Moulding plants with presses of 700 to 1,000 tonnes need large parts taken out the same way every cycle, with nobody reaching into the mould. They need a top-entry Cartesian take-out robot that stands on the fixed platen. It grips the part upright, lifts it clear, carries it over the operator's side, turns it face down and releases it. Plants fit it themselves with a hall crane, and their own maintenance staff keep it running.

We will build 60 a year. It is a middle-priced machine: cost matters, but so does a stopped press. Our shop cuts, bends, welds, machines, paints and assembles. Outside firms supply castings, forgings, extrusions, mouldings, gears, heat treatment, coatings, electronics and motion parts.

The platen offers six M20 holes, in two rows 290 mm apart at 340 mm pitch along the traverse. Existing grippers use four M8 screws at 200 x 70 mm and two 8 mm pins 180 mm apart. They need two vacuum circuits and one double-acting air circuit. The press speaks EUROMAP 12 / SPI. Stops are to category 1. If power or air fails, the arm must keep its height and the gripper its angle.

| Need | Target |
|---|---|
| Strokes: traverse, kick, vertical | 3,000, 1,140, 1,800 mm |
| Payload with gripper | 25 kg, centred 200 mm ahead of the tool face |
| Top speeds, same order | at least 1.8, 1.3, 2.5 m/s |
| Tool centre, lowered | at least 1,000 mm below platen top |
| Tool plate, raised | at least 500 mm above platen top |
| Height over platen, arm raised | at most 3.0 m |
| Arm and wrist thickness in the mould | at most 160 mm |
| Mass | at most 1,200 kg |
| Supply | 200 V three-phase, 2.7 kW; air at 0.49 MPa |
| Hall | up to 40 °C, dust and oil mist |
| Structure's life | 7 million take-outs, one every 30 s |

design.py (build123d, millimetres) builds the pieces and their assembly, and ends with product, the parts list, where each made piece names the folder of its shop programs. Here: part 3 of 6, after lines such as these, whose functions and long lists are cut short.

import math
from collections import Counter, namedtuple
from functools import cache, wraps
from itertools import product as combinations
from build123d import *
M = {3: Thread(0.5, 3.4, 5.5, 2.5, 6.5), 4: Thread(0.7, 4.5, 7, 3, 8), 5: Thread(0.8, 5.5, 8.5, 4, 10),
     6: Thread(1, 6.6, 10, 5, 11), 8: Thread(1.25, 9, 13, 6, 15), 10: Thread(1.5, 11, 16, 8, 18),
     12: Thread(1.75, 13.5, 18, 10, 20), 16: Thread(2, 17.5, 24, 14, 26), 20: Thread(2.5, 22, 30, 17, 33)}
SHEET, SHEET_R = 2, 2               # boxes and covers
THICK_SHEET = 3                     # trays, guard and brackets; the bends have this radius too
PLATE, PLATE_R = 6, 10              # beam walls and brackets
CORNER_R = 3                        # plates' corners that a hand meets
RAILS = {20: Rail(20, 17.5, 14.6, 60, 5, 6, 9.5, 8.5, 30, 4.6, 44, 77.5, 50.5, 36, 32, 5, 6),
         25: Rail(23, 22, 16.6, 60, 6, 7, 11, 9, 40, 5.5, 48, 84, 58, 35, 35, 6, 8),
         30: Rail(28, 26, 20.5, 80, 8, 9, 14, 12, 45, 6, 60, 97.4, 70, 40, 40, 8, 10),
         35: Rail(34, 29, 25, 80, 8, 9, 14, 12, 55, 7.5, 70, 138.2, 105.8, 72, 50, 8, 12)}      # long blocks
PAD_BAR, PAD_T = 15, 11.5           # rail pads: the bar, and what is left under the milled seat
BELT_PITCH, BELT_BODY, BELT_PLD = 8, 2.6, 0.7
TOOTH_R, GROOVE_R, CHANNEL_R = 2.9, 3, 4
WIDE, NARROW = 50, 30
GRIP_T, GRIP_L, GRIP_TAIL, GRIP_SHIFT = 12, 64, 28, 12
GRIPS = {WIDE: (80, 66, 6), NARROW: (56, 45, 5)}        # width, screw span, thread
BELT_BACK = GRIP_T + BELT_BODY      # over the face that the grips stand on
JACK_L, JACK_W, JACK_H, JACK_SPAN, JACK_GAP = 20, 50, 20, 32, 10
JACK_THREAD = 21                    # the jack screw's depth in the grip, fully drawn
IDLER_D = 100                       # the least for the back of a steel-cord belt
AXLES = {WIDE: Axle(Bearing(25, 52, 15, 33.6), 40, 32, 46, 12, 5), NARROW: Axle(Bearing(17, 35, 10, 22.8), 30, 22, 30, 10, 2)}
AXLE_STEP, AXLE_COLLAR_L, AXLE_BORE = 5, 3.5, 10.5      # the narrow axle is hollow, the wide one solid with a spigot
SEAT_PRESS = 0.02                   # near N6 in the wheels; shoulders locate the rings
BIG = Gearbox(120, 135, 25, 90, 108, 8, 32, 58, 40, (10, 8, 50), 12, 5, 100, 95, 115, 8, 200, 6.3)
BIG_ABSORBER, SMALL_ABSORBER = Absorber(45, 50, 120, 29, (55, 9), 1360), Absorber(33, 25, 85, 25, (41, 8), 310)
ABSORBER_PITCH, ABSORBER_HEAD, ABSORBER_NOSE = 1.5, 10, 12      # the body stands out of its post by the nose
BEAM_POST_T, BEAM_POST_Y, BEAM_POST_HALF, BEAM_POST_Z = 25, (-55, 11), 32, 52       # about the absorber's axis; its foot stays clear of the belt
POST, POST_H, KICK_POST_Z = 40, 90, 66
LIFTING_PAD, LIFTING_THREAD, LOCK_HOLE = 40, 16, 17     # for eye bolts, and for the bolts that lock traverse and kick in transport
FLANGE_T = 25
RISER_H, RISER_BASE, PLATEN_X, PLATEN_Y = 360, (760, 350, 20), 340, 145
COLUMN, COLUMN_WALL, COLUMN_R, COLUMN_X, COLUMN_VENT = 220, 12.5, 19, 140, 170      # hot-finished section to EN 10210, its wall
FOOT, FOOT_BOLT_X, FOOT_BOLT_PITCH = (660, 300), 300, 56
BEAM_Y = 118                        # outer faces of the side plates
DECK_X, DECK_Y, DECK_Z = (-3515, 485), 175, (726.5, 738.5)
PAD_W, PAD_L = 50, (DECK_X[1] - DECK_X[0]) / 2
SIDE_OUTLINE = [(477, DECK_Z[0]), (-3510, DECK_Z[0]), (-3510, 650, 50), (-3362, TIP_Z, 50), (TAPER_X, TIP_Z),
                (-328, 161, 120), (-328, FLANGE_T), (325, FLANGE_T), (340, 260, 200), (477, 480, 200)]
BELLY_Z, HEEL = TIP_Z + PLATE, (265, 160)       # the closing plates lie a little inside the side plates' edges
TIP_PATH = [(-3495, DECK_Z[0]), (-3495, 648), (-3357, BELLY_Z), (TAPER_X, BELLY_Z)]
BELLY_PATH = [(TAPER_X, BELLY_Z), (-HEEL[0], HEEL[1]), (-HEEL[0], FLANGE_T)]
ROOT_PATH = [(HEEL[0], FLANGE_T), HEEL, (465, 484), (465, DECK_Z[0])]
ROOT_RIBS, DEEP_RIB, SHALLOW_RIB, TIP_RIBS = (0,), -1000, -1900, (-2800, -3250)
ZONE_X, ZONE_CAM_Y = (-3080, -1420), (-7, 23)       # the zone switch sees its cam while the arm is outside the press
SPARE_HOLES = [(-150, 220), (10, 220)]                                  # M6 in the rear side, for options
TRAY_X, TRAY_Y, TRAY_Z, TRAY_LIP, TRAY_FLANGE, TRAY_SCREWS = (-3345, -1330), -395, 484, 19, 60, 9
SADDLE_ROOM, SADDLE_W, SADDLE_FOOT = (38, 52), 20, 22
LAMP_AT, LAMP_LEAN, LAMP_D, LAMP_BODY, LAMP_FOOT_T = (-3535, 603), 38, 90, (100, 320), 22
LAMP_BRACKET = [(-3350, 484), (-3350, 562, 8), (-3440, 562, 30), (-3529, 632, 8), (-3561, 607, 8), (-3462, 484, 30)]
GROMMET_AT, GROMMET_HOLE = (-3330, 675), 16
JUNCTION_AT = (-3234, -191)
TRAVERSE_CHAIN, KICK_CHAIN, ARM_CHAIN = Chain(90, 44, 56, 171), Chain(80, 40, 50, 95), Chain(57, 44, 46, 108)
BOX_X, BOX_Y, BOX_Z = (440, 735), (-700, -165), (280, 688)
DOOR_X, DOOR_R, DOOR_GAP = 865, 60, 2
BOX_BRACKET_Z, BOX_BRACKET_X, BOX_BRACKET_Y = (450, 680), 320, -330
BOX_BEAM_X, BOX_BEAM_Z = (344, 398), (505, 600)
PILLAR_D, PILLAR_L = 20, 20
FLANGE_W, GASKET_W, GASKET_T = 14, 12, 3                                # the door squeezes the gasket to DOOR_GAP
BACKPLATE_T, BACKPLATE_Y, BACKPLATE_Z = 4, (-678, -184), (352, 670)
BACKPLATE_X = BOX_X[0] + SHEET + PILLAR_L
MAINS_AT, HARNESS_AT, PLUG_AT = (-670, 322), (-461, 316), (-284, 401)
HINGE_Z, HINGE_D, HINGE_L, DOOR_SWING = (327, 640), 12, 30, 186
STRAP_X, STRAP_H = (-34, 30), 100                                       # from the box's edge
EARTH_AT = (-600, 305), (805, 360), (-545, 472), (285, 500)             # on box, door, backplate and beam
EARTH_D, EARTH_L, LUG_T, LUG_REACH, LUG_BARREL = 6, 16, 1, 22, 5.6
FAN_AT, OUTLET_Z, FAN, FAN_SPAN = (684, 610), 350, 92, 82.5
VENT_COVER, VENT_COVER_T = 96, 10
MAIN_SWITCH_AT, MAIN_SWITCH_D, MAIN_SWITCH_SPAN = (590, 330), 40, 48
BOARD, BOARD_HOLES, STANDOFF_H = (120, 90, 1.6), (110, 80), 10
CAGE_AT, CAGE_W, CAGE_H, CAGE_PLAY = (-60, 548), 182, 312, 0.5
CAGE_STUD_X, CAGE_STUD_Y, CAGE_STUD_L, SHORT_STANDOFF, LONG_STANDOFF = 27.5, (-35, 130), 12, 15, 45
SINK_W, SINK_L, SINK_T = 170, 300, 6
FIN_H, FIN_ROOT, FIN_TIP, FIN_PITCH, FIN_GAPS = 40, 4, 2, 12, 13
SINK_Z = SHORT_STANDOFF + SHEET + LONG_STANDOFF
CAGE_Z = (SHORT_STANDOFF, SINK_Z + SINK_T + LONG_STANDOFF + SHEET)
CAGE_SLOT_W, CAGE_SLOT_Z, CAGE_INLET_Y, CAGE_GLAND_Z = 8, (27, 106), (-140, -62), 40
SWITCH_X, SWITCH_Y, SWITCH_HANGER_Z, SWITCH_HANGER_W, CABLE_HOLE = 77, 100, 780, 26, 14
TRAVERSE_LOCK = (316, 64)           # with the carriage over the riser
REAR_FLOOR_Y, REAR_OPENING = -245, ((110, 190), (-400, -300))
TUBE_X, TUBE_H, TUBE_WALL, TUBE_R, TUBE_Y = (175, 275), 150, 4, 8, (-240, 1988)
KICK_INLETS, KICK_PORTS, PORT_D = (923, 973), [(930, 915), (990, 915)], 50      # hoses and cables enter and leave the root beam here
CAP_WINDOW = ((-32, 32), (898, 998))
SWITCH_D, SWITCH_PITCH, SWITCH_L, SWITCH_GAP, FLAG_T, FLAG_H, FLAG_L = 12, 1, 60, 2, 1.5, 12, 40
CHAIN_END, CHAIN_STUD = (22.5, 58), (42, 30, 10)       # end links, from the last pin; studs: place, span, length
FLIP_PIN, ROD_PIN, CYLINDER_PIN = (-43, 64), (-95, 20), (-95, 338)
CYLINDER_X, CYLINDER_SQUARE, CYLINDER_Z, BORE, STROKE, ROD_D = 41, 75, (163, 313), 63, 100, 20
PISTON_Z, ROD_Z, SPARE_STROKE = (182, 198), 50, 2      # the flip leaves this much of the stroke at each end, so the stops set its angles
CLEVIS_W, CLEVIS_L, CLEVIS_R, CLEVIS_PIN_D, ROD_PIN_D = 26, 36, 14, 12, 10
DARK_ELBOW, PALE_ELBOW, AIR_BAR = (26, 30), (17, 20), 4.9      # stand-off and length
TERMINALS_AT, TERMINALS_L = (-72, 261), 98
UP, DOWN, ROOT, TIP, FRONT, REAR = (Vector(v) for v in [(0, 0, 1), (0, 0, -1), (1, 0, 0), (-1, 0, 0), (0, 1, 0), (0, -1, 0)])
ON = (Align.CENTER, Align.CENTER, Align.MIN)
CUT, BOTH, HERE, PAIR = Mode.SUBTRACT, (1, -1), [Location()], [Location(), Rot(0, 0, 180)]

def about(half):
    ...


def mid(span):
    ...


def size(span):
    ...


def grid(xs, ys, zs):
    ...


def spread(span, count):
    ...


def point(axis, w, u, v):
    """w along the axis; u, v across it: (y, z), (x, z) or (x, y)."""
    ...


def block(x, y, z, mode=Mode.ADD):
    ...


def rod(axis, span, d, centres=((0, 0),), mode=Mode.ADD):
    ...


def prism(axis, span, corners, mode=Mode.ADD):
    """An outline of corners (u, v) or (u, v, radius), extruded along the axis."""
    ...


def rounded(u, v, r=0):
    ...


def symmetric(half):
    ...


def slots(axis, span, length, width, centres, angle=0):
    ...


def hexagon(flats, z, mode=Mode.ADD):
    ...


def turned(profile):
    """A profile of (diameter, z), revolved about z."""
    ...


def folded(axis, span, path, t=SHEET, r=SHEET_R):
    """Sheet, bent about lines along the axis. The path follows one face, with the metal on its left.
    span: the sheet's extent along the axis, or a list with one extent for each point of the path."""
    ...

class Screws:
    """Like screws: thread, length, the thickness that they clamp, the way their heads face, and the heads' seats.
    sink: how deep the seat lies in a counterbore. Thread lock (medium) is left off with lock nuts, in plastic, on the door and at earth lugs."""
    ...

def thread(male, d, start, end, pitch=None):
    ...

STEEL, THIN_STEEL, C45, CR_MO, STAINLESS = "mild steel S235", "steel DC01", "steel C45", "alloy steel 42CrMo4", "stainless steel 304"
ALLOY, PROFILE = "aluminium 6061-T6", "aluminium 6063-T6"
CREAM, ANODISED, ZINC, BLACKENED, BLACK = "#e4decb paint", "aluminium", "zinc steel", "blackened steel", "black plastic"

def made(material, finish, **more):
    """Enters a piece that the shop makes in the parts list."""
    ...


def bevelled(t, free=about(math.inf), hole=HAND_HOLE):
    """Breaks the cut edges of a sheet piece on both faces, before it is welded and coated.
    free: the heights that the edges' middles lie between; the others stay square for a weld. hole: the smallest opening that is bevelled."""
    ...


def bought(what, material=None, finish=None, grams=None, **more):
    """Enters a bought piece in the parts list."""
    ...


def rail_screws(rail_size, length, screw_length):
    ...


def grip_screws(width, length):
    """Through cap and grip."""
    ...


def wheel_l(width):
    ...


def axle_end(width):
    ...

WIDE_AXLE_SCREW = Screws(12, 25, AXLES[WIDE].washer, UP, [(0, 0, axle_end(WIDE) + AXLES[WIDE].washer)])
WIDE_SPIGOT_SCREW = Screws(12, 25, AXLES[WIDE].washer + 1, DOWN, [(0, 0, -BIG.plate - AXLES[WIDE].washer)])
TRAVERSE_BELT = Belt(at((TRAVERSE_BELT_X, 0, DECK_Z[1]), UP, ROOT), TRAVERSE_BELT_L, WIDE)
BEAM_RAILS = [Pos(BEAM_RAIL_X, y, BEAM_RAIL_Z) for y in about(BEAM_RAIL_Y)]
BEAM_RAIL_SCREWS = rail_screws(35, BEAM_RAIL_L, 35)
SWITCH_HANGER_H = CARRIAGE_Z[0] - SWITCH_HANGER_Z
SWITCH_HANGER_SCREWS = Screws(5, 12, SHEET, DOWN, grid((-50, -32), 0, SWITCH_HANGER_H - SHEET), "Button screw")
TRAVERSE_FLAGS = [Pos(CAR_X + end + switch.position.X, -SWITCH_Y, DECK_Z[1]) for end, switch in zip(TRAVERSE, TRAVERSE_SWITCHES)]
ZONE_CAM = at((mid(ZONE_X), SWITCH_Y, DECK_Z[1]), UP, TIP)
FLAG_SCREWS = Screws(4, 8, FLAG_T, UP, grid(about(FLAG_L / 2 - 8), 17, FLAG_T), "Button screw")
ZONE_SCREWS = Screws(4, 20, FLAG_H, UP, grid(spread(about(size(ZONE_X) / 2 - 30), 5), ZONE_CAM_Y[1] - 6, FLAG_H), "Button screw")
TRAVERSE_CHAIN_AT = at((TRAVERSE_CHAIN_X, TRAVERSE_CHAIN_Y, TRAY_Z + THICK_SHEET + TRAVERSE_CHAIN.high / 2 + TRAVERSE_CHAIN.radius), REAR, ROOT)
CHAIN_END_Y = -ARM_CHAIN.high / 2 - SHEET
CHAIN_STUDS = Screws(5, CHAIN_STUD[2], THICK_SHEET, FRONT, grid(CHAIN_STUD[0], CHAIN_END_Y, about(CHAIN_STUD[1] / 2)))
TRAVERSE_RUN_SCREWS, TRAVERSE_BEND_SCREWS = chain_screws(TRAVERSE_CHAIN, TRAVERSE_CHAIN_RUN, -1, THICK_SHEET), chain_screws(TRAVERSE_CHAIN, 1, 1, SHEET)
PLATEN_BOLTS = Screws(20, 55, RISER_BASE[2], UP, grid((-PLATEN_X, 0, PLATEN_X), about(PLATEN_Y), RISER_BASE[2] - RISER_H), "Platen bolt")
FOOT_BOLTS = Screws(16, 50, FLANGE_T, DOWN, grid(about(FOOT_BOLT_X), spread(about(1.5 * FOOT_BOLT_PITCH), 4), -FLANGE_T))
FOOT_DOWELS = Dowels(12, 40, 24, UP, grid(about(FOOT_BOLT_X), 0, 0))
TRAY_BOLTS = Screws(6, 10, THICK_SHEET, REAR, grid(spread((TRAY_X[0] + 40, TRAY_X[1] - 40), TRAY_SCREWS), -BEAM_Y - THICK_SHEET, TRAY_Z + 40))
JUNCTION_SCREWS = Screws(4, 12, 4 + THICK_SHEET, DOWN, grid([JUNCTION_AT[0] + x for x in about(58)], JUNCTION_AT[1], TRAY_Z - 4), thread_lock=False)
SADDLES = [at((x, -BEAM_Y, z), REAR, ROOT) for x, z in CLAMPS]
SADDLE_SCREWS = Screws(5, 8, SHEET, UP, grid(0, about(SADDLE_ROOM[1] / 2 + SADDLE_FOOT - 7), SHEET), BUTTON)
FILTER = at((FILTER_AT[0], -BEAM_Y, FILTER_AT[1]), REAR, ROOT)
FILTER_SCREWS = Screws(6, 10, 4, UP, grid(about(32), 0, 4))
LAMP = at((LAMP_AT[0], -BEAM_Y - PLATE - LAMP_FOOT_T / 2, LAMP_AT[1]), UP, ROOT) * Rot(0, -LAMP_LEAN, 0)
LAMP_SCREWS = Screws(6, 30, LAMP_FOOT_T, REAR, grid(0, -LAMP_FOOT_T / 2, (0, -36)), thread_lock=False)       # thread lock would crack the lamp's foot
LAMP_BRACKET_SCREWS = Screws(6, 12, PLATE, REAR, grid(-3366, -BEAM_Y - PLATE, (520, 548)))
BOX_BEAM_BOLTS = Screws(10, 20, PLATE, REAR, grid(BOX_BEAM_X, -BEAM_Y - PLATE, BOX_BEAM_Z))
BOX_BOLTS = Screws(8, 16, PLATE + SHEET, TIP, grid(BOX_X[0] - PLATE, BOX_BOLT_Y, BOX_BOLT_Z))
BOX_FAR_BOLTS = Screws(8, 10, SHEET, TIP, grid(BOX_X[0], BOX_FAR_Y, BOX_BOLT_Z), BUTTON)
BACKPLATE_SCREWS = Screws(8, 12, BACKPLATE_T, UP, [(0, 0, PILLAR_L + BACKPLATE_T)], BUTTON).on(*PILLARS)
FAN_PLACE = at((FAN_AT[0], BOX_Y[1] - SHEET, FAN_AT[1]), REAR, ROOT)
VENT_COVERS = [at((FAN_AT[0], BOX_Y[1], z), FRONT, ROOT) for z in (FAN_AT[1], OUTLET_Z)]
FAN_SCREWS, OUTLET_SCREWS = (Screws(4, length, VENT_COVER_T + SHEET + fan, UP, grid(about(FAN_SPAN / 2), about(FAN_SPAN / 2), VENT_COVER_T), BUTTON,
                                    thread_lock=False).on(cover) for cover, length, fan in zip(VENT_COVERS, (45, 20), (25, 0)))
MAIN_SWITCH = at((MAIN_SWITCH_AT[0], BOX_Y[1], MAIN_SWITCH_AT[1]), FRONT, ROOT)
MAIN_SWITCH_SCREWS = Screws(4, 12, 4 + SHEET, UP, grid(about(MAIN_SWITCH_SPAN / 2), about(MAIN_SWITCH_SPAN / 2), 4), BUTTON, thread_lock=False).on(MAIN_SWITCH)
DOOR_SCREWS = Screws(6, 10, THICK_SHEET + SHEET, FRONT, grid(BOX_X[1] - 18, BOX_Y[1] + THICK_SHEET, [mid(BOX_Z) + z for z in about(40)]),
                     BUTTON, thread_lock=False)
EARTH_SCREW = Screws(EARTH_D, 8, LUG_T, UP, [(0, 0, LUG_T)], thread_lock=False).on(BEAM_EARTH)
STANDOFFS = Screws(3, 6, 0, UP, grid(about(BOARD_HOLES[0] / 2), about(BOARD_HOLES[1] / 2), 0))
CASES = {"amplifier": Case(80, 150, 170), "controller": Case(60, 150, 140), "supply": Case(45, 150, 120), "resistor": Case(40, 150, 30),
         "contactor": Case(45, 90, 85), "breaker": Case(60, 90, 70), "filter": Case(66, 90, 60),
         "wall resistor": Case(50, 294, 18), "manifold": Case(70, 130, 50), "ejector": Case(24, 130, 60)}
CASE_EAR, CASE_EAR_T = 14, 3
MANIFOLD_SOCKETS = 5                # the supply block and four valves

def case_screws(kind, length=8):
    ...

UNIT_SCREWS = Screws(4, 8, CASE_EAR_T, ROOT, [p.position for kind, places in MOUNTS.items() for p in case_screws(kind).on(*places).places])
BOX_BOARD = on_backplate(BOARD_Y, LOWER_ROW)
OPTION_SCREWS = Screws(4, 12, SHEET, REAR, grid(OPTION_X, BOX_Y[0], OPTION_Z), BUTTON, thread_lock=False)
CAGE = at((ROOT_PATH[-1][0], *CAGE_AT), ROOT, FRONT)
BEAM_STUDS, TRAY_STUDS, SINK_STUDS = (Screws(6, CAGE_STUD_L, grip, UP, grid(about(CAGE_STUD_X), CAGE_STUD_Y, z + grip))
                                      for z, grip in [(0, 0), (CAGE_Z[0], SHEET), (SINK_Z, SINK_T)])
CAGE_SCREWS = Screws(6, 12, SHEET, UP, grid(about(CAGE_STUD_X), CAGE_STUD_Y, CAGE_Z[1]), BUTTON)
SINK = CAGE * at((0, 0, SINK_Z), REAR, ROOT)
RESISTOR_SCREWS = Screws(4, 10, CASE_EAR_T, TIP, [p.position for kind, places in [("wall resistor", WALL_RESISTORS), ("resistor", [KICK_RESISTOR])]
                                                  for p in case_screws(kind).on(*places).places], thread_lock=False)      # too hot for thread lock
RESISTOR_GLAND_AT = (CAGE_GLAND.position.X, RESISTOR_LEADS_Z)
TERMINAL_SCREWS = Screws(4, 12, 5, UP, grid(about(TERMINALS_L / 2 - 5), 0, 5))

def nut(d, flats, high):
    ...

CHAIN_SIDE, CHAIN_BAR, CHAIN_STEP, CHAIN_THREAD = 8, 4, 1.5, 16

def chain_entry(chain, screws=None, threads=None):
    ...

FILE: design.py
@chain_entry(ARM_CHAIN, threads=[thread(True, 5, p.position, p.position + REAR * CHAIN_STUDS.length) for p in CHAIN_STUDS.places])
def make_arm_chain_end():
    half = ARM_CHAIN.width / 2
    with BuildPart() as end:
        block(CHAIN_END, (CHAIN_END_Y, ARM_CHAIN.high / 2), about(half))
        block(CHAIN_END, (CHAIN_END_Y + 2 * SHEET, ARM_CHAIN.high / 2), about(half - CHAIN_SIDE), CUT)
        with Locations(*CHAIN_STUDS.places):
            rod("Z", (-CHAIN_STUDS.length, 0), CHAIN_STUDS.d)
    return end.part


# ================================================================ electric and pneumatic units
def unit_case(kind, sockets=2, fins=0):
    """A case on two ears, with sockets on its face"""
    case = CASES[kind]
    body = about(case.high / 2 - CASE_EAR)
    with BuildPart() as unit:
        block(about(case.width / 2), about(case.high / 2), (0, CASE_EAR_T))
        block(about(case.width / 2), body, (0, case.deep - 8))
        with Locations(*grid(0, spread(about(size(body) / 2 - 12), sockets), case.deep - 8)):
            Box(case.width * 0.6, 14, 8, align=ON)
        if fins:
            with Locations(*grid(case.width / 2, 0, spread((12, case.deep - 18), fins))):
                Box(10, size(body), 4, mode=CUT)
        case_screws(kind).clear()
    return unit.part


@bought("servo amplifier 200 V three-phase, 2.5 kW, 16 A rated, 48 A peak, with dynamic brake, brake output and STO", "aluminium", "dark grey plastic", 1800)
def make_servo_amplifier():
    return unit_case("amplifier", 4, 12)


@bought("motion controller, three axes, 24 V 15 W, with two-channel safety relay, instant contacts and contacts delayed by 1 s", "aluminium", "light grey plastic", 900)
def make_motion_controller():
    return unit_case("controller", 4)


@bought("power supply 200 V to 24 V 6.5 A, enclosed", "aluminium", ANODISED, 650)
def make_power_supply():
    return unit_case("supply", 2, 8)


@bought("braking resistor 30 ohm 200 W, aluminium housed, with thermostat", "aluminium", ANODISED, 450)
def make_braking_resistor():
    return unit_case("resistor")


@bought("flat braking resistor 20 ohm 400 W, aluminium housed, with thermostat", "aluminium", ANODISED, 600)
def make_wall_resistor():
    return unit_case("wall resistor")


@bought("contactor 3-pole 25 A, 24 V coil", "PA6-GF30", "dark grey plastic", 380)
def make_contactor():
    return unit_case("contactor")


@bought("circuit breaker 3-pole 20 A, 230 V", "PA6-GF30", "light grey plastic", 400)
def make_circuit_breaker():
    return unit_case("breaker")


@bought("main switch 3-pole 25 A, 250 V, front mounting, IP65, with a red handle for a padlock", "PA6-GF30", "#c0281e plastic", 180)
def make_main_switch():
    half = MAIN_SWITCH_SPAN / 2 + 8
    with BuildPart() as switch:     # its handle is drawn fixed
        rod("Z", (-45, 0), MAIN_SWITCH_D)
        prism("Z", (0, 4), rounded(about(half), about(half), 5))
        rod("Z", (4, 14), 54)
        prism("Z", (14, 32), rounded(about(7), about(26), 5))
        rod("X", about(7), 8, [(14, 23)], CUT)
        MAIN_SWITCH_SCREWS.inside(MAIN_SWITCH).clear()
    return switch.part


@bought("mains noise filter three-phase 250 V 20 A", "steel", ZINC, 600)
def make_noise_filter():
    return unit_case("filter")


@bought("valve manifold, 24 V 1 W coils, with pressure switch: two 5/3 valves with double pilot checks, one 5/2, one twin 3/2 normally closed", "aluminium", ANODISED, 650)
def make_valve_manifold():
    return unit_case("manifold", MANIFOLD_SOCKETS)


@bought("vacuum ejector with valves and vacuum switch, 24 V 2 W", "PA6-GF30", BLACK, 160)
def make_vacuum_ejector():
    return unit_case("ejector")


@bought("fan 92 x 25, 24 V 3 W, with finger guard", "PBT-GF30", BLACK, 110)
def make_fan():
    with BuildPart() as fan:
        prism("Z", (0, 25), rounded(about(FAN / 2), about(FAN / 2), 5))
        rod("Z", (0, 25), FAN - 4, mode=CUT)
        rod("Z", (2, 23), 34)
        with Locations(*[Rot(0, 0, i * 360 / 7) * Pos(30, 0, 12.5) * Rot(40, 0, 0) for i in range(7)]):
            Box(29, 18, 1.5)
        FAN_SCREWS.inside(FAN_PLACE).clear()
    return fan.part


def vent_slots(axis, span, u, v):
    slots(axis, span, 68, 6, [(u, v + step) for step in spread(about(30), 7)])


@bought("louvred filter cover for a 92 fan, with mat and seal, IP54", "ABS", "light grey plastic", 45)
def make_vent_cover():
    with BuildPart() as cover:      # its mat isn't drawn
        prism("Z", (0, VENT_COVER_T), rounded(about(VENT_COVER / 2), about(VENT_COVER / 2), 5))
        vent_slots("Z", (0, VENT_COVER_T), 0, 0)
        FAN_SCREWS.inside(VENT_COVERS[0]).clear()
    return cover.part


@bought("hexagon standoff M3 x 10, male and female", "brass", "brass",
        threads=[thread(True, 3, (0, 0, 0), (0, 0, -6)), thread(False, 3, (0, 0, STANDOFF_H), (0, 0, STANDOFF_H - 6))])
def make_standoff():
    with BuildPart() as standoff:
        hexagon(5.5, (0, STANDOFF_H))
        rod("Z", (-6, 0), 3)
        rod("Z", (STANDOFF_H - 6, STANDOFF_H), 3, mode=CUT)
    return standoff.part


def cage_standoff_entry(length):
    return bought(f"hexagon standoff M6 x {length}, male and female", STAINLESS, "stainless steel",
                  threads=[thread(True, 6, (0, 0, 0), (0, 0, -CAGE_STUD_L)), thread(False, 6, (0, 0, length), (0, 0, length - CAGE_STUD_L))])


def cage_standoff(length):
    with BuildPart() as standoff:   # stainless, so that it leads little heat
        hexagon(10, (0, length))
        rod("Z", (-CAGE_STUD_L, 0), 6)
        rod("Z", (length - CAGE_STUD_L, length), 6, mode=CUT)
    return standoff.part


@cage_standoff_entry(SHORT_STANDOFF)
def make_short_cage_standoff():
    return cage_standoff(SHORT_STANDOFF)


@cage_standoff_entry(LONG_STANDOFF)
def make_long_cage_standoff():
    return cage_standoff(LONG_STANDOFF)


GLAND_THREAD, SMALL_GLAND, LARGE_GLAND = 10, 25, 50


def gland(d, bore, length):
    with BuildPart() as body:
        hexagon(d + 5, (0, 6))
        turned([(0, -GLAND_THREAD), (d, -GLAND_THREAD), (d, 6), (d + 4, 6), (d + 4, length - 5), (d - 4, length), (0, length)])
        rod("Z", (-GLAND_THREAD, length), bore, mode=CUT)
    return body.part


def gland_thread(male, d):
    return [thread(male, d, (0, 0, 0), (0, 0, -GLAND_THREAD if male else 6), 1.5)]


@bought("cable gland M25 x 1.5, 9 to 16 mm", "PA6", BLACK, threads=gland_thread(True, SMALL_GLAND))
def make_mains_gland():
    return gland(SMALL_GLAND, 14, 30)


@bought("multi-cable gland M50 x 1.5", "PA6", BLACK, threads=gland_thread(True, LARGE_GLAND))
def make_harness_gland():
    return gland(LARGE_GLAND, 38, 36)


@bought("circular connector M25, 32-pin, keyed socket with plug, for the press interface", "PA6", BLACK, threads=gland_thread(True, SMALL_GLAND))
def make_press_connector():
    return gland(SMALL_GLAND, 13, 55)


@bought("servo bulkhead coupler M25, keyed socket with plug, 250 V 20 A", "brass", "steel", 110, threads=gland_thread(True, SMALL_GLAND))
def make_motor_coupler():
    return gland(SMALL_GLAND, 11, 55)


@bought("cable gland M25 x 1.5, nickel-plated, with a silicone insert for three 6 mm cables", "brass", "steel", 60, threads=gland_thread(True, SMALL_GLAND))
def make_cage_gland():
    return gland(SMALL_GLAND, 14, 30)


@bought("gland lock nut M25 x 1.5, nickel-plated", "brass", "steel", threads=gland_thread(False, SMALL_GLAND))
def make_cage_gland_nut():
    return nut(SMALL_GLAND, SMALL_GLAND + 7, 6)


@bought("gland lock nut M25 x 1.5", "PA6", BLACK, threads=gland_thread(False, SMALL_GLAND))
def make_small_gland_nut():
    return nut(SMALL_GLAND, SMALL_GLAND + 7, 6)


@bought("gland lock nut M50 x 1.5", "PA6", BLACK, threads=gland_thread(False, LARGE_GLAND))
def make_large_gland_nut():
    return nut(LARGE_GLAND, LARGE_GLAND + 8, 6)


HINGE_NAME, HINGE_PIN = "weld-on lift-off hinge 60 x 12, steel", 7


def hinge_half(side):
    rod("Z", (0, side * HINGE_L), HINGE_D)
    block((side * DOOR_GAP / 2, side * HINGE_D), (0, HINGE_D / 2 + 1), (0, side * HINGE_L))


@bought(HINGE_NAME, STEEL, "#8d897c paint")
def make_hinge_pin():
    with BuildPart() as half:
        hinge_half(-1)
        rod("Z", (0, 20), HINGE_PIN - 0.1)
    return half.part


@bought(HINGE_NAME, STEEL, "#8d897c paint")
def make_hinge_socket():
    with BuildPart() as half:
        hinge_half(1)
        rod("Z", (0, 22), HINGE_PIN, mode=CUT)
    return half.part


FILTER_OFF, FILTER_PORT_Y = 34, -50     # its axis from the beam, and its ports below the screws


@bought("filter regulator 3/8, 0.05 to 0.7 MPa, with lockable shut-off and exhaust valve, soft start, gauge and bracket", "aluminium", "dark grey plastic", 600)
def make_filter_regulator():
    with BuildPart() as unit:
        block(about(42), (-70, 12), (0, 4))
        block(about(27), (FILTER_PORT_Y - 24, FILTER_PORT_Y + 24), (0, FILTER_OFF + 27))
        for span, d in [((-26, 5), 40), ((5, 40), 32), ((-185, -74), 48), ((-215, -185), 16)]:     # bonnet, knob, bowl, drain
            rod("Y", span, d, [(0, FILTER_OFF)])
        rod("Z", (FILTER_OFF, FILTER_OFF + 48), 42, [(0, FILTER_PORT_Y)])
        rod("X", about(48), 20, [(FILTER_PORT_Y, FILTER_OFF)])
        rod("X", about(48), 12, [(FILTER_PORT_Y, FILTER_OFF)], CUT)
        FILTER_SCREWS.clear()
    return unit.part


@bought("signal lamp 24 V 8 W LED, 90 across, on pole and foot", "PC", "#232a38 plastic", 700)
def make_signal_lamp():
    low, top = LAMP_BODY
    with BuildPart() as lamp:
        turned([(0, 10), (20, 10), (20, low - 22), (40, low - 14), (40, low), (LAMP_D, low), (LAMP_D, low + 30), (LAMP_D - 4, low + 30),
                (LAMP_D - 4, top - 28), (LAMP_D, top - 28), (LAMP_D, top - 14), (LAMP_D - 16, top - 4), (30, top), (0, top)])
        prism("Y", about(LAMP_FOOT_T / 2), rounded(about(16), (-52, 18), 10))
        LAMP_SCREWS.clear()
    return lamp.part


@bought("junction box 100 x 36 x 24, 24 V, with two ears", "ABS", BLACK, 90)
def make_junction_box():
    with BuildPart() as case:
        block(about(66), about(18), (-4, 0))
        prism("Z", (-24, 0), rounded(about(50), about(18), 4))
        JUNCTION_SCREWS.inside(Pos(*JUNCTION_AT, TRAY_Z)).clear()
    return case.part


@bought(f"closed rubber grommet for a {GROMMET_HOLE} hole", "rubber", "black rubber")
def make_grommet():
    with BuildPart() as grommet:
        turned([(0, -PLATE - 3), (GROMMET_HOLE, -PLATE - 3), (GROMMET_HOLE + 1.2, -PLATE), (GROMMET_HOLE, -PLATE), (GROMMET_HOLE, 0),
                (30, 0), (28, 8), (14, 14), (0, 14)])
    return grommet.part


@bought(f"open rubber grommet for a {PORT_D} hole in a wall of {TUBE_WALL}", "rubber", "black rubber")
def make_open_grommet():
    with BuildPart() as grommet:
        turned([(PORT_D - 5, -TUBE_WALL - 3), (PORT_D, -TUBE_WALL - 3), (PORT_D + 1.2, -TUBE_WALL), (PORT_D, -TUBE_WALL), (PORT_D, 0),
                (PORT_D + 7, 0), (PORT_D + 5, 2.5), (PORT_D - 5, 2.5)])
    return grommet.part


def opening(sides, grown=0):
    return rounded(*[(a - grown, b + grown) for a, b in sides], 10 + grown)


def edge_grommet(sides, wall):
    with BuildPart() as grommet:
        prism("Z", (-3, 0), opening(sides, 0.6))
        chamfer(grommet.faces().sort_by(Axis.Z)[0].edges(), 2)
        prism("Z", (0, wall), opening(sides))
        prism("Z", (wall, wall + 2.5), opening(sides, 3.5))
        prism("Z", (-3, wall + 2.5), opening(sides, -2.5), CUT)
    return grommet.part


def grommet_entry(sides, wall):
    return bought(f"rubber edge grommet for an opening of {size(sides[0])} x {size(sides[1])} in a wall of {wall}", "rubber", "black rubber")


@grommet_entry(REAR_OPENING, SHEET)
def make_floor_grommet():
    return edge_grommet(REAR_OPENING, SHEET)


@grommet_entry(CAP_WINDOW, TUBE_WALL)
def make_cap_grommet():
    return edge_grommet(CAP_WINDOW, TUBE_WALL)


SWITCH_THREADS = [thread(True, SWITCH_D, (0, 0, 0), (0, 0, SWITCH_L), SWITCH_PITCH)]


def switch_barrel():
    with BuildPart() as switch:
        rod("Z", (0, SWITCH_L), SWITCH_D)
    return switch.part


@bought("inductive proximity switch M12 x 1, 4 mm range, 24 V PNP", "brass", "steel", 30, threads=SWITCH_THREADS)
def make_proximity_switch():
    return switch_barrel()


@bought("inductive safety switch M12 x 1, 4 mm range, 24 V, two self-tested 100 mA outputs, PL d", "brass", "steel", 35, threads=SWITCH_THREADS)
def make_safety_switch():
    return switch_barrel()


@bought("lock nut M12 x 1, 17 across flats", "brass", "steel", threads=[thread(False, SWITCH_D, (0, 0, 0), (0, 0, 4), SWITCH_PITCH)])
def make_switch_nut():
    return nut(SWITCH_D, 17, 4)


@bought("barrier terminal strip, 8 poles, 24 V", "PBT-GF30", BLACK, 70)
def make_terminal_strip():
    with BuildPart() as strip:
        block(about(TERMINALS_L / 2), about(17), (0, 5))
        block(about(38), about(17), (0, 12))
        with GridLocations(9.3, 1, 9, 1):
            Box(1.6, 34, 22, align=ON)
        block(about(38), about(3), (0, 24))
        rod("Z", (0, 15), 6, [p[:2] for p in grid(spread(about(32.55), 8), about(10), 0)])
        TERMINAL_SCREWS.clear()
    return strip.part


COUPLER_THREAD, TUBE_D = 5, 6


def coupler(stand_off, length):
    with BuildPart() as elbow:
        turned([(0, -COUPLER_THREAD), (6, -COUPLER_THREAD), (6, 0), (10, 0), (10, stand_off), (0, stand_off)])
        hexagon(12, (0, 6))
        rod("X", (-9, length - 5), 15, [(0, stand_off)])
        rod("X", (-9, length - 2), 10, [(0, stand_off)])
        rod("X", (length - 2, length), 14, [(0, stand_off)])        # release ring
        rod("Z", (-COUPLER_THREAD, stand_off), 3, mode=CUT)
        rod("X", (-3, length), TUBE_D, [(0, stand_off)], CUT)
    return elbow.part


COUPLER_THREADS = [thread(True, 6, (0, 0, 0), (0, 0, -COUPLER_THREAD))]


@bought("self-sealing push-in elbow M6, 6 mm tube", "PBT-GF30", "#3b3f47 plastic", 16, threads=COUPLER_THREADS)
def make_sealing_coupler():
    return coupler(*DARK_ELBOW)


@bought("push-in elbow M6, 6 mm tube", "PBT-GF30", "#d9c9a0 plastic", 10, threads=COUPLER_THREADS)
def make_elbow_coupler():
    return coupler(*PALE_ELBOW)


@bought("push-in fitting M5, 6 mm tube", "brass", "#d9c9a0 plastic", 6, threads=[thread(True, 5, (0, 0, 0), (0, 0, -4))])
def make_hose_fitting():
    with BuildPart() as fitting:
        hexagon(11, (0, 7))
        turned([(2.5, -4), (5, -4), (5, 0), (10.5, 0), (10.5, 19), (8, 19), (8, 21), (11, 21), (11, 23), (2.5, 23)])
        rod("Z", (-4, 8), 2.5, mode=CUT)
        rod("Z", (8, 23), TUBE_D, mode=CUT)
    return fitting.part


# ================================================================ flip cylinders; the origin is the clevis pin
CYLINDER = f"air cylinder, bore {BORE}, stroke {STROKE}, rod {ROD_D}, double acting, cushioned, rear clevis, flow controls, reed switch"
BARREL_Z = [z - CYLINDER_PIN[1] for z in CYLINDER_Z]
PISTON = [z - CYLINDER_PIN[1] for z in PISTON_Z]
CHAMBER_Z = (PISTON[0] - SPARE_STROKE, PISTON[1] - SPARE_STROKE + STROKE)
PORT_Z, PORT_REACH = (BARREL_Z[0] + 9, BARREL_Z[1] - 9), CYLINDER_SQUARE / 2 + 16
ROD_END_Z, ROD_THREAD = ROD_Z - CYLINDER_PIN[1], 22


@bought(CYLINDER, "aluminium", ANODISED, 1060)
def make_cylinder_barrel():
    half = CYLINDER_SQUARE / 2
    with BuildPart() as barrel:
        prism("Z", BARREL_Z, rounded(about(half), about(half), 7))
        with PolarLocations(half, 4):
            with Locations((0, -15), (0, 15)):
                block(about(3), about(2.5), BARREL_Z, CUT)          # switch grooves
        rod("Z", (BARREL_Z[0] - 5, BARREL_Z[0]), 44)
        rod("Z", (BARREL_Z[1], BARREL_Z[1] + 8), 11, [p[:2] for p in grid(about(half - 7), about(half - 7), 0)])
        for s in BOTH:
            prism("X", (s * (CLEVIS_W / 2 + 0.1), s * 26), [(-14, BARREL_Z[1]), (14, BARREL_Z[1]), (14, 13, 12), (-14, 13, 12)])
        rod("Y", (half - 1, PORT_REACH), 14, [(0, z) for z in PORT_Z])
        rod("X", about(half), CLEVIS_PIN_D, mode=CUT)
        rod("Z", CHAMBER_Z, BORE, mode=CUT)
        rod("Z", (BARREL_Z[0] - 5, CHAMBER_Z[0]), ROD_D + 0.06, mode=CUT)
        rod("Y", (15, PORT_REACH), TUBE_D, [(0, z) for z in PORT_Z], CUT)
        rod("Z", PORT_Z, 4, [(0, 19)], CUT)
    return barrel.part


@bought(CYLINDER, "steel", "chrome", 480, threads=[thread(False, 10, (0, 0, ROD_END_Z), (0, 0, ROD_END_Z + ROD_THREAD))])
def make_cylinder_rod():
    with BuildPart() as piston:
        rod("Z", (ROD_END_Z, PISTON[0]), ROD_D)
        rod("Z", PISTON, BORE - 0.06)
        for s in BOTH:
            block(about(ROD_D), (s * 8.5, s * ROD_D), (ROD_END_Z, ROD_END_Z + 9), CUT)     # spanner flats
        rod("Z", (ROD_END_Z, ROD_END_Z + ROD_THREAD), 10, mode=CUT)
    return piston.part


ROD_END, BALL_D = "spherical rod end, M10 male shank, 10 bore, maintenance-free", 19.05


@bought(ROD_END, "steel", ZINC, 37, threads=[thread(True, 10, (0, 0, 19), (0, 0, 48))])
def make_rod_end():
    with BuildPart() as eye:
        rod("X", about(5.25), 28)
        rod("Z", (11, 48), 10)
        Sphere(BALL_D / 2 + 0.03, mode=CUT)
    return eye.part


@bought(ROD_END, "steel", "chrome", 17)
def make_rod_end_ball():
    with BuildPart() as ball:
        Sphere(BALL_D / 2)
        block(about(7), about(10), about(10), Mode.INTERSECT)
        rod("X", about(7), ROD_PIN_D, mode=CUT)
    return ball.part


# ================================================================ riser and beam: welded, then drilled and painted
def centred(sides):
    return about(sides[0] / 2), about(sides[1] / 2)


def hollow_section(axis, span, u, v, wall, r):
    prism(axis, span, rounded(u, v, r))
    prism(axis, span, rounded((u[0] + wall, u[1] - wall), (v[0] + wall, v[1] - wall), r - wall), CUT)


def column_vents(z):
    rod("Z", z, COLUMN_VENT, [(x, 0) for x in about(COLUMN_X)], CUT)


@made(STEEL, CREAM)
@bevelled(RISER_BASE[2])
def make_riser_base():
    z = (-RISER_H, RISER_BASE[2] - RISER_H)
    with BuildPart() as base:       # its holes suit the platen
        prism("Z", z, rounded(*centred(RISER_BASE), 20))
        column_vents(z)
        PLATEN_BOLTS.clear()
    return base.part


@made(STEEL, CREAM)
def make_riser_column():
    with BuildPart() as column:
        hollow_section("Z", (0, RISER_H - RISER_BASE[2] - FLANGE_T), about(COLUMN / 2), about(COLUMN / 2), COLUMN_WALL, COLUMN_R)
    return column.part

@made(STEEL, CREAM)
@bevelled(FLANGE_T)
def make_riser_top():
    with BuildPart() as top:
        prism("Z", (-FLANGE_T, 0), rounded(*centred(FOOT), 6))
        column_vents((-FLANGE_T, 0))
        FOOT_BOLTS.clear()
        FOOT_DOWELS.ream(FLANGE_T)
    return top.part


@made(STEEL, CREAM)
@bevelled(FLANGE_T)
def make_beam_foot():
    with BuildPart() as foot:
        prism("Z", (0, FLANGE_T), rounded(*centred(FOOT), 6))
        column_vents((0, FLANGE_T))
        FOOT_BOLTS.tap(FLANGE_T)
        FOOT_DOWELS.ream(second=FLANGE_T)
    return foot.part


@made(STEEL, CREAM)
@bevelled(PLATE, free=(FLANGE_T + PLATE, DECK_Z[0] - PLATE))
def make_beam_rear_side():
    with BuildPart() as side:
        prism("Y", (-BEAM_Y, PLATE - BEAM_Y), SIDE_OUTLINE)
        for screws in (TRAY_BOLTS, SADDLE_SCREWS.on(*SADDLES), FILTER_SCREWS.on(FILTER), LAMP_BRACKET_SCREWS, BOX_BEAM_BOLTS, EARTH_SCREW):
            screws.tap(PLATE)
        rod("Y", (-BEAM_Y, PLATE - BEAM_Y), 6, SPARE_HOLES, CUT)
    return side.part


@made(STEEL, CREAM)
def make_box_pad():
    with BuildPart() as pad:        # doubles the side plate for the control box's bolts
        prism("Y", (PLATE - BEAM_Y, 2 * PLATE - BEAM_Y), rounded(*[(a - 20, b + 20) for a, b in (BOX_BEAM_X, BOX_BEAM_Z)], 6))
        BOX_BEAM_BOLTS.tap(2 * PLATE)
    return pad.part


@made(STEEL, CREAM)
@bevelled(PLATE, free=(FLANGE_T + PLATE, DECK_Z[0] - PLATE))
def make_beam_front_side():
    y = (BEAM_Y - PLATE, BEAM_Y)
    with BuildPart() as side:
        prism("Y", y, SIDE_OUTLINE)
        rod("Y", y, GROMMET_HOLE, [GROMMET_AT], CUT)
    return side.part


def closing_plate(path):
    with BuildPart() as plate:
        folded("Y", about(BEAM_Y - PLATE), path, PLATE, PLATE_R)
    return plate.part


@made(STEEL, CREAM)
def make_beam_tip_plate():
    return closing_plate(TIP_PATH)


@made(STEEL, CREAM)
def make_beam_belly():
    return closing_plate(BELLY_PATH)


@made(STEEL, CREAM)
def make_beam_root_plate():
    with BuildPart() as plate:
        add(closing_plate(ROOT_PATH))
        BEAM_STUDS.on(CAGE).tap(PLATE)
    return plate.part


def belly_top(x):
    """The inside of the sloping belly under a diaphragm at x."""
    (x0, z0), (x1, z1) = BELLY_PATH[:2]
    slope = (z1 - z0) / (x1 - x0)
    return z0 + slope * (x - PLATE / 2 - x0) + PLATE * math.hypot(1, slope)


def diaphragm(bottom):
    """A plate across the box beam, with a window"""
    half, rim = BEAM_Y - PLATE, 55
    with BuildPart() as plate:
        block(about(PLATE / 2), about(half), (bottom, DECK_Z[0]))
        prism("X", about(PLATE / 2), rounded(about(half - rim), (bottom + rim, DECK_Z[0] - rim), 40), CUT)
    return plate.part


@made(STEEL, CREAM)
def make_root_diaphragm():
    return diaphragm(FLANGE_T)


@made(STEEL, CREAM)
def make_deep_diaphragm():
    return diaphragm(belly_top(DEEP_RIB))


@made(STEEL, CREAM)
def make_shallow_diaphragm():
    return diaphragm(belly_top(SHALLOW_RIB))


@made(STEEL, CREAM)
def make_tip_diaphragm():
    return diaphragm(BELLY_Z + PLATE)


@made(STEEL, CREAM)
@bevelled(size(DECK_Z))
def make_beam_deck():
    with BuildPart() as deck:
        prism("Z", DECK_Z, rounded(DECK_X, about(DECK_Y), CORNER_R))
        BEAM_RAIL_SCREWS.on(*BEAM_RAILS).tap(PAD_T + size(DECK_Z))
        for screws in (TRAVERSE_BELT.grip_screws, TRAVERSE_BELT.jack_screws, FLAG_SCREWS.on(*TRAVERSE_FLAGS), ZONE_SCREWS.on(ZONE_CAM)):
            screws.tap(size(DECK_Z))
        rod("Z", DECK_Z, LOCK_HOLE, [TRAVERSE_LOCK], CUT)
    return deck.part


def rail_seat(rail_size, width):
    """Across a pad: from the shoulder that the rail is pushed against to the far edge."""
    return (-RAILS[rail_size].width / 2, width / 2)


def rail_pad(rail_size, length, width, screws):
    """Seat, shoulder and threads are cut after welding, for both rails in one set-up."""
    with BuildPart() as pad:
        block(length, about(width / 2), (-PAD_T, PAD_BAR - PAD_T))
        block(length, rail_seat(rail_size, width), (0, PAD_BAR), CUT)
        screws.tap(PAD_T)
    return pad.part


@made(STEEL, CREAM)
def make_traverse_rail_pad():
    # Each rail has two, end to end, since the beam is shifted once on the router's table
    return rail_pad(35, about(PAD_L / 2), PAD_W, rail_screws(35, PAD_L, BEAM_RAIL_SCREWS.length))


def absorber_thread(absorber, axis, half):
    return [thread(False, absorber.d, point(axis, -half, 0, 0), point(axis, half, 0, 0), ABSORBER_PITCH)]


@made(STEEL, CREAM, threads=absorber_thread(BIG_ABSORBER, "X", BEAM_POST_T / 2))
def make_traverse_stop_post():
    (rear, front), half, foot = BEAM_POST_Y, BEAM_POST_HALF, -BEAM_POST_Z
    with BuildPart() as post:
        prism("X", about(BEAM_POST_T / 2), [(rear, foot), (front, foot), (front, -half - 4, 8), (half, -half + 10, 8), (half, half, 14), (-half, half, 14), (rear, foot + 15, 8)])
        rod("X", about(BEAM_POST_T / 2), BIG_ABSORBER.d, mode=CUT)
    return post.part


@made(STEEL, CREAM, threads=absorber_thread(SMALL_ABSORBER, "Y", POST / 2))
def make_kick_stop_post():
    with BuildPart() as post:
        block(about(POST / 2), about(POST / 2), (-KICK_POST_Z, POST_H - KICK_POST_Z))
        rod("Y", about(POST / 2), SMALL_ABSORBER.d, mode=CUT)
    return post.part


@made(STEEL, CREAM)
def make_lifting_pad():
    with BuildPart() as pad:        # tapped through
        block(about(LIFTING_PAD / 2), about(LIFTING_PAD / 2), (0, LIFTING_PAD))
        rod("Z", (0, LIFTING_PAD), LIFTING_THREAD, mode=CUT)
    return pad.part


@made(STEEL, CREAM)
@bevelled(THICK_SHEET)
def make_traverse_tray():
    with BuildPart() as tray:
        folded("X", TRAY_X, [(TRAY_Y, TRAY_Z + TRAY_LIP), (TRAY_Y, TRAY_Z), (-BEAM_Y, TRAY_Z), (-BEAM_Y, TRAY_Z + TRAY_FLANGE)], THICK_SHEET, THICK_SHEET)
        slots("Y", (-BEAM_Y - THICK_SHEET, -BEAM_Y), 2 * TRAY_BOLTS.d, M[TRAY_BOLTS.d].clear, [(p.position.X, p.position.Z) for p in TRAY_BOLTS.places])
        TRAVERSE_RUN_SCREWS.on(TRAVERSE_CHAIN_AT).clear()
        JUNCTION_SCREWS.clear()
    return tray.part


@made(THIN_STEEL, ZINC)
def make_cable_saddle():
    high, half = SADDLE_ROOM[0], SADDLE_ROOM[1] / 2
    with BuildPart() as saddle:
        folded("X", about(SADDLE_W / 2), symmetric([(-half - SADDLE_FOOT, 0), (-half, 0), (-half, high)]))
        SADDLE_SCREWS.clear()
    return saddle.part


@made(STEEL, "#9b988e paint")
def make_lamp_bracket():
    with BuildPart() as bracket:
        prism("Y", (-BEAM_Y - PLATE, -BEAM_Y), LAMP_BRACKET)
        LAMP_BRACKET_SCREWS.clear()
        LAMP_SCREWS.on(LAMP).tap(PLATE)
    return bracket.part


# ================================================================ control box
BOX_INSIDE_Y = (BOX_Y[0] + SHEET, BOX_Y[1] - SHEET)
BOX_REAR_Y, BOX_FRONT_Y = (BOX_Y[0], BOX_INSIDE_Y[0]), (BOX_INSIDE_Y[1], BOX_Y[1])
DOOR_EDGE = BOX_X[1] + DOOR_GAP
BOX_END = [(BOX_X[1], BOX_Z[1]), (BOX_X[0], BOX_Z[1], SHEET + SHEET_R), (BOX_X[0], BOX_Z[0], SHEET + SHEET_R), (BOX_X[1], BOX_Z[0])]
DOOR_END = [(DOOR_EDGE, BOX_Z[0]), (DOOR_X, BOX_Z[0], DOOR_R), (DOOR_X, BOX_Z[1], DOOR_R), (DOOR_EDGE, BOX_Z[1])]


@made(STEEL, CREAM)
@bevelled(PLATE)
def make_box_bracket():
    with BuildPart() as bracket:
        folded("Z", BOX_BRACKET_Z, [(BOX_X[0], BOX_BRACKET_Y), (BOX_X[0], -BEAM_Y), (BOX_BRACKET_X, -BEAM_Y)], PLATE, PLATE_R)
        prism("Y", (-BEAM_Y - PLATE, -BEAM_Y), [(BOX_BRACKET_X, BOX_BRACKET_Z[1] - 60), (BOX_BRACKET_X + 60, BOX_BRACKET_Z[1]),
                                                (BOX_BRACKET_X, BOX_BRACKET_Z[1])], CUT)
        BOX_BEAM_BOLTS.clear()
        BOX_BOLTS.clear()
    return bracket.part


@made(THIN_STEEL, CREAM)
@bevelled(SHEET)
def make_box_shell():
    wall = (BOX_X[0], BOX_X[0] + SHEET)
    with BuildPart() as shell:
        folded("Y", BOX_INSIDE_Y, [corner[:2] for corner in BOX_END])
        rod("X", wall, SMALL_GLAND + 0.4, [MAINS_AT, PLUG_AT], CUT)
        rod("X", wall, LARGE_GLAND + 0.4, [HARNESS_AT], CUT)
        BOX_BOLTS.clear()
        BOX_FAR_BOLTS.clear()
        rod("X", wall, EARTH_D, [EARTH_AT[0]], CUT)
    return shell.part


@made(THIN_STEEL, CREAM)
@bevelled(SHEET)
def make_box_rear_wall():
    with BuildPart() as wall:
        prism("Y", BOX_REAR_Y, BOX_END)
        OPTION_SCREWS.clear()
    return wall.part


@made(THIN_STEEL, CREAM)
@bevelled(SHEET)
def make_box_front_wall():
    with BuildPart() as wall:       # fan grille above, air outlet below
        prism("Y", BOX_FRONT_Y, BOX_END)
        for z in (FAN_AT[1], OUTLET_Z):
            vent_slots("Y", BOX_FRONT_Y, FAN_AT[0], z)
        rod("Y", BOX_FRONT_Y, MAIN_SWITCH_D + 1, [MAIN_SWITCH_AT], CUT)
        rod("Y", BOX_FRONT_Y, SMALL_GLAND + 0.4, [RESISTOR_GLAND_AT], CUT)
        for screws in (FAN_SCREWS, OUTLET_SCREWS, MAIN_SWITCH_SCREWS):
            screws.clear()
        DOOR_SCREWS.clinch()
    return wall.part


def mouth_frame(thick, inset, width):
    """A frame that lies inside the mouth of the box or the door."""
    outside = (BOX_INSIDE_Y[0] + inset, BOX_INSIDE_Y[1] - inset), (BOX_Z[0] + SHEET + inset, BOX_Z[1] - SHEET - inset)
    with BuildPart() as frame:
        prism("X", (0, thick), rounded(*outside))
        prism("X", (0, thick), rounded(*[(a + width, b - width) for a, b in outside], 3), CUT)
    return frame.part


@made(THIN_STEEL, CREAM)
def make_sealing_flange():
    return mouth_frame(SHEET, 0, FLANGE_W)


@bought(f"door gasket of self-adhesive closed-cell EPDM foam strip {GASKET_W} x {GASKET_T}", "foam", "black rubber")
def make_door_gasket():
    return mouth_frame(GASKET_T, (FLANGE_W - GASKET_W) / 2, GASKET_W)


@made(THIN_STEEL, CREAM)
def make_door_strap():
    with BuildPart() as strap:      # it lies outside the box's wall, so the door swings clear
        prism("Y", (BOX_Y[1], BOX_Y[1] + THICK_SHEET), rounded([BOX_X[1] + x for x in STRAP_X], [mid(BOX_Z) + z for z in about(STRAP_H / 2)], 8))
        DOOR_SCREWS.clear()
    return strap.part


@made(THIN_STEEL, CREAM)
@bevelled(SHEET)
def make_door_shell():
    with BuildPart() as shell:
        folded("Y", BOX_INSIDE_Y, [corner[:2] for corner in DOOR_END], SHEET, DOOR_R - SHEET)
    return shell.part


@made(THIN_STEEL, CREAM)
@bevelled(SHEET)
def make_door_rear_wall():
    with BuildPart() as wall:
        prism("Y", BOX_REAR_Y, DOOR_END)
        rod("Y", BOX_REAR_Y, EARTH_D, [EARTH_AT[1]], CUT)
    return wall.part


@made(THIN_STEEL, CREAM)
@bevelled(SHEET)
def make_door_front_wall():
    with BuildPart() as wall:
        prism("Y", BOX_FRONT_Y, DOOR_END)
    return wall.part


def tube_piece(outside, bore, length):
    with BuildPart() as tube:
        turned([(bore, 0), (outside - 1, 0), (outside, 0.5), (outside, length - 0.5), (outside - 1, length), (bore, length)])
    return tube.part


@made(STEEL, ZINC)
def make_backplate_pillar():
    return tube_piece(PILLAR_D, 8, PILLAR_L)        # tapped M8 through


@made("galvanised steel DX51D", ZINC)
def make_backplate():
    x = (BACKPLATE_X, BACKPLATE_X + BACKPLATE_T)
    with BuildPart() as plate:
        prism("X", x, rounded(BACKPLATE_Y, BACKPLATE_Z, 6))
        rod("X", x, PORT_D, [PLUG_AT], CUT)
        rod("X", x, EARTH_D, [EARTH_AT[2]], CUT)
        BACKPLATE_SCREWS.clear()
        UNIT_SCREWS.tap(BACKPLATE_T)
        STANDOFFS.on(BOX_BOARD).tap(BACKPLATE_T)
    return plate.part


def bare_board():
    with BuildPart() as board:
        block(*centred(BOARD), (0, BOARD[2]))
        with GridLocations(*BOARD_HOLES, 2, 2):
            Hole(1.6)
    return board.part


@made("FR4", "green plastic")
def make_io_board():
    return bare_board()     # in the rear box, for valves and switches


@made("FR4", "green plastic")
def make_press_board():
    return bare_board()     # in the control box, for the press interface (EUROMAP 12 / SPI) and the lamp


# ================================================================ resistor cage
FIN_GAP_X = spread(about((FIN_GAPS - 1) * FIN_PITCH / 2), FIN_GAPS)


def sink_section():
    """A base with tapered fins; two are left out for the standoffs."""
    root, tip, top = FIN_ROOT / 2, FIN_TIP / 2, SINK_T + FIN_H
    fins = [x for x in spread(about(FIN_GAPS * FIN_PITCH / 2), FIN_GAPS + 1) if abs(abs(x) - CAGE_STUD_X) > FIN_PITCH / 2]
    comb = [corner for x in reversed(fins) for corner in [(x + root, SINK_T, 1.5), (x + tip, top, 0.8), (x - tip, top, 0.8), (x - root, SINK_T, 1.5)]]
    base = rounded(about(SINK_W / 2), (0, SINK_T), 1)
    return base[:3] + comb + base[3:], []


@made(PROFILE, ANODISED)
def make_heat_sink():
    with BuildPart() as sink:       # the resistors lie on its flat face, with heat-conducting paste
        extrusion(sink_section(), about(SINK_L / 2))
        SINK_STUDS.on(CAGE).inside(SINK).clear()
        RESISTOR_SCREWS.inside(SINK).tap(SINK_T)
    return sink.part


def cage_slots(axis, span, xs, along):
    slots(axis, span, size(along), CAGE_SLOT_W, [(x, mid(along)) for x in xs], 90)


@made(THIN_STEEL, "black paint")
@bevelled(SHEET, hole=CAGE_SLOT_W)
def make_cage_tray():
    half, lip = CAGE_H / 2, CAGE_Z[1] - SHEET - CAGE_PLAY
    floor, roof = (-half, SHEET - half), (half - SHEET, half)
    with BuildPart() as tray:       # the air rises through its floor, between the fins and out of its roof
        folded("X", about(CAGE_W / 2 - SHEET - CAGE_PLAY), symmetric([(-half, lip), (-half, CAGE_Z[0])]))
        cage_slots("Y", roof, FIN_GAP_X, CAGE_SLOT_Z)
        cage_slots("Y", floor, [x for x in FIN_GAP_X if abs(x) > SMALL_GLAND], CAGE_SLOT_Z)
        cage_slots("Y", floor, [x for x in FIN_GAP_X if abs(x) < SMALL_GLAND], (SINK_Z, CAGE_SLOT_Z[1]))
        rod("Y", floor, SMALL_GLAND + 0.4, [(0, CAGE_GLAND_Z)], CUT)
        TRAY_STUDS.clear()
    return tray.part


@made(THIN_STEEL, "black paint")
@bevelled(SHEET, hole=CAGE_SLOT_W)
def make_cage_guard():
    with BuildPart() as guard:
        folded("Y", about(CAGE_H / 2), symmetric([(CAGE_W / 2, z) for z in CAGE_Z]))
        cage_slots("Z", (CAGE_Z[1] - SHEET, CAGE_Z[1]), FIN_GAP_X, CAGE_INLET_Y)
        CAGE_SCREWS.clear()
    return guard.part


# ================================================================ belt grips, idlers and flags
def belt_channel(width, drawn):
    return (-10, GRIP_L + (CHANNEL_R if drawn else 10)), about(width / 2 + GROOVE_R + 0.5)


def belt_grip(width, drawn):
    """Its grooves take eight teeth of the belt. The drawn grip has slots, and a tail for the jack screw."""
    half, _, d = GRIPS[width]
    screws = grip_screws(width, 0)
    with BuildPart() as grip:
        block((0, GRIP_L + GRIP_TAIL * drawn), about(half / 2), (0, BELT_BACK))
        prism("Z", (GRIP_T, BELT_BACK), rounded(*belt_channel(width, drawn), CHANNEL_R), CUT)
        with BuildSketch(Plane.XY.offset(GRIP_T)) as half_groove:
            SlotCenterToCenter(width, 2 * GROOVE_R, rotation=90)
            split(bisect_by=Plane.YZ)
        groove = Solid.revolve(half_groove.sketch.face(), 180, Axis((0, 0, GRIP_T), FRONT))
        with Locations(*grid(spread((BELT_PITCH / 2, GRIP_L - BELT_PITCH / 2), GRIP_L // BELT_PITCH), 0, 0)):
            add(groove, mode=CUT)
        if drawn:
            slots("Z", (0, BELT_BACK), M[d].clear + GRIP_SHIFT, M[d].clear, [tuple(p.position)[:2] for p in screws.places])
            Screws(6, JACK_THREAD, 0, ROOT, [(GRIP_L + GRIP_TAIL, 0, BELT_BACK / 2)]).tap()
        else:
            screws.clear()
    return grip.part


def grip_cap(width):
    with BuildPart() as cap:
        prism("Z", (0, PLATE), rounded((0, GRIP_L), about(GRIPS[width][0] / 2), 3))
        grip_screws(width, 0).inside(Pos(0, 0, BELT_BACK)).clear()
    return cap.part


@made(ALLOY, ANODISED)
def make_wide_grip():
    return belt_grip(WIDE, False)


@made(ALLOY, ANODISED)
def make_wide_drawn_grip():
    return belt_grip(WIDE, True)


@made(ALLOY, ANODISED)
def make_narrow_grip():
    return belt_grip(NARROW, False)


@made(ALLOY, ANODISED)
def make_narrow_drawn_grip():
    return belt_grip(NARROW, True)


@made(STEEL, ZINC)
def make_wide_grip_cap():
    return grip_cap(WIDE)


@made(STEEL, ZINC)
def make_narrow_grip_cap():
    return grip_cap(NARROW)


@made(STEEL, ZINC)
def make_jack_block():
    with BuildPart() as jack:
        block((0, JACK_L), about(JACK_W / 2), (0, JACK_H))
        TRAVERSE_BELT.jack_screws.inside(TRAVERSE_BELT.jack).clear()
        TRAVERSE_BELT.tensioner.inside(TRAVERSE_BELT.jack).clear()
    return jack.part


def idler(width):
    length, axle = wheel_l(width), AXLES[width]
    seat, deep = axle.bearing.outside - SEAT_PRESS, axle.bearing.width
    half = [(axle.wheel_bore, deep), (seat, deep), (seat, 0.5), (seat + 1, 0), (IDLER_D - 2, 0), (IDLER_D, 1)]
    with BuildPart() as roller:
        turned(half + [(d, length - z) for d, z in reversed(half)])
    return roller.part


def axle_outline(width):
    """From the collar's underside to the free end."""
    axle, end = AXLES[width], axle_end(width)
    d = axle.bearing.bore - 0.01
    return [(axle.collar, 0), (axle.collar, AXLE_COLLAR_L), (axle.shoulder, AXLE_COLLAR_L), (axle.shoulder, AXLE_STEP), (d, AXLE_STEP), (d, end - 0.5), (d - 1, end)]


@made(ALLOY, ANODISED)
def make_wide_idler():
    return idler(WIDE)


@made(ALLOY, ANODISED)
def make_narrow_idler():
    return idler(NARROW)


@made(CR_MO, BLACKENED)
def make_wide_axle():
    d, end = AXLES[WIDE].bearing.bore - 0.01, 1 - BIG.plate
    with BuildPart() as axle:       # its spigot stands in a reamed hole of the drive plate
        turned([(0, end), (d - 1, end), (d, end + 0.5), (d, 0), *axle_outline(WIDE), (0, axle_end(WIDE))])
        WIDE_AXLE_SCREW.tap()
        WIDE_SPIGOT_SCREW.tap()
    return axle.part


@made(CR_MO, BLACKENED)
def make_narrow_axle():
    with BuildPart() as axle:
        turned([(AXLE_BORE, 0), *axle_outline(NARROW), (AXLE_BORE, axle_end(NARROW))])
    return axle.part


def bearing_spacer(width):
    axle = AXLES[width]
    return tube_piece(axle.shoulder, axle.bearing.bore + 0.2, wheel_l(width) - 2 * axle.bearing.width)


@made(STEEL, BLACKENED)
def make_wide_bearing_spacer():
    return bearing_spacer(WIDE)


@made(STEEL, BLACKENED)
def make_narrow_bearing_spacer():
    return bearing_spacer(NARROW)


@made(THIN_STEEL, ZINC)
def make_switch_flag():
    with BuildPart() as strip:
        folded("X", about(FLAG_L / 2), [(-7, FLAG_H - FLAG_T), (7, FLAG_H - FLAG_T), (7, 0), (24, 0)], FLAG_T, FLAG_T)
        FLAG_SCREWS.clear()
    return strip.part


@made(STEEL, CREAM)
def make_zone_cam():
    with BuildPart() as bar:
        block(about(size(ZONE_X) / 2), ZONE_CAM_Y, (0, FLAG_H))
        ZONE_SCREWS.clear()
    return bar.part


@made(THIN_STEEL, ZINC)
def make_switch_hanger():
    with BuildPart() as hanger:
        folded("Y", about(SWITCH_HANGER_W / 2), [(-58, SWITCH_HANGER_H - SHEET), (-18, SWITCH_HANGER_H - SHEET), (-18, 0), (14, 0)])
        rod("Z", (0, SHEET), SWITCH_D + 0.5, mode=CUT)
        SWITCH_HANGER_SCREWS.clear()
    return hanger.part


# ================================================================ traverse carriage and rear box
def switch_threads(*spans):
    return [thread(False, SWITCH_D, start, end, SWITCH_PITCH) for start, end in spans]
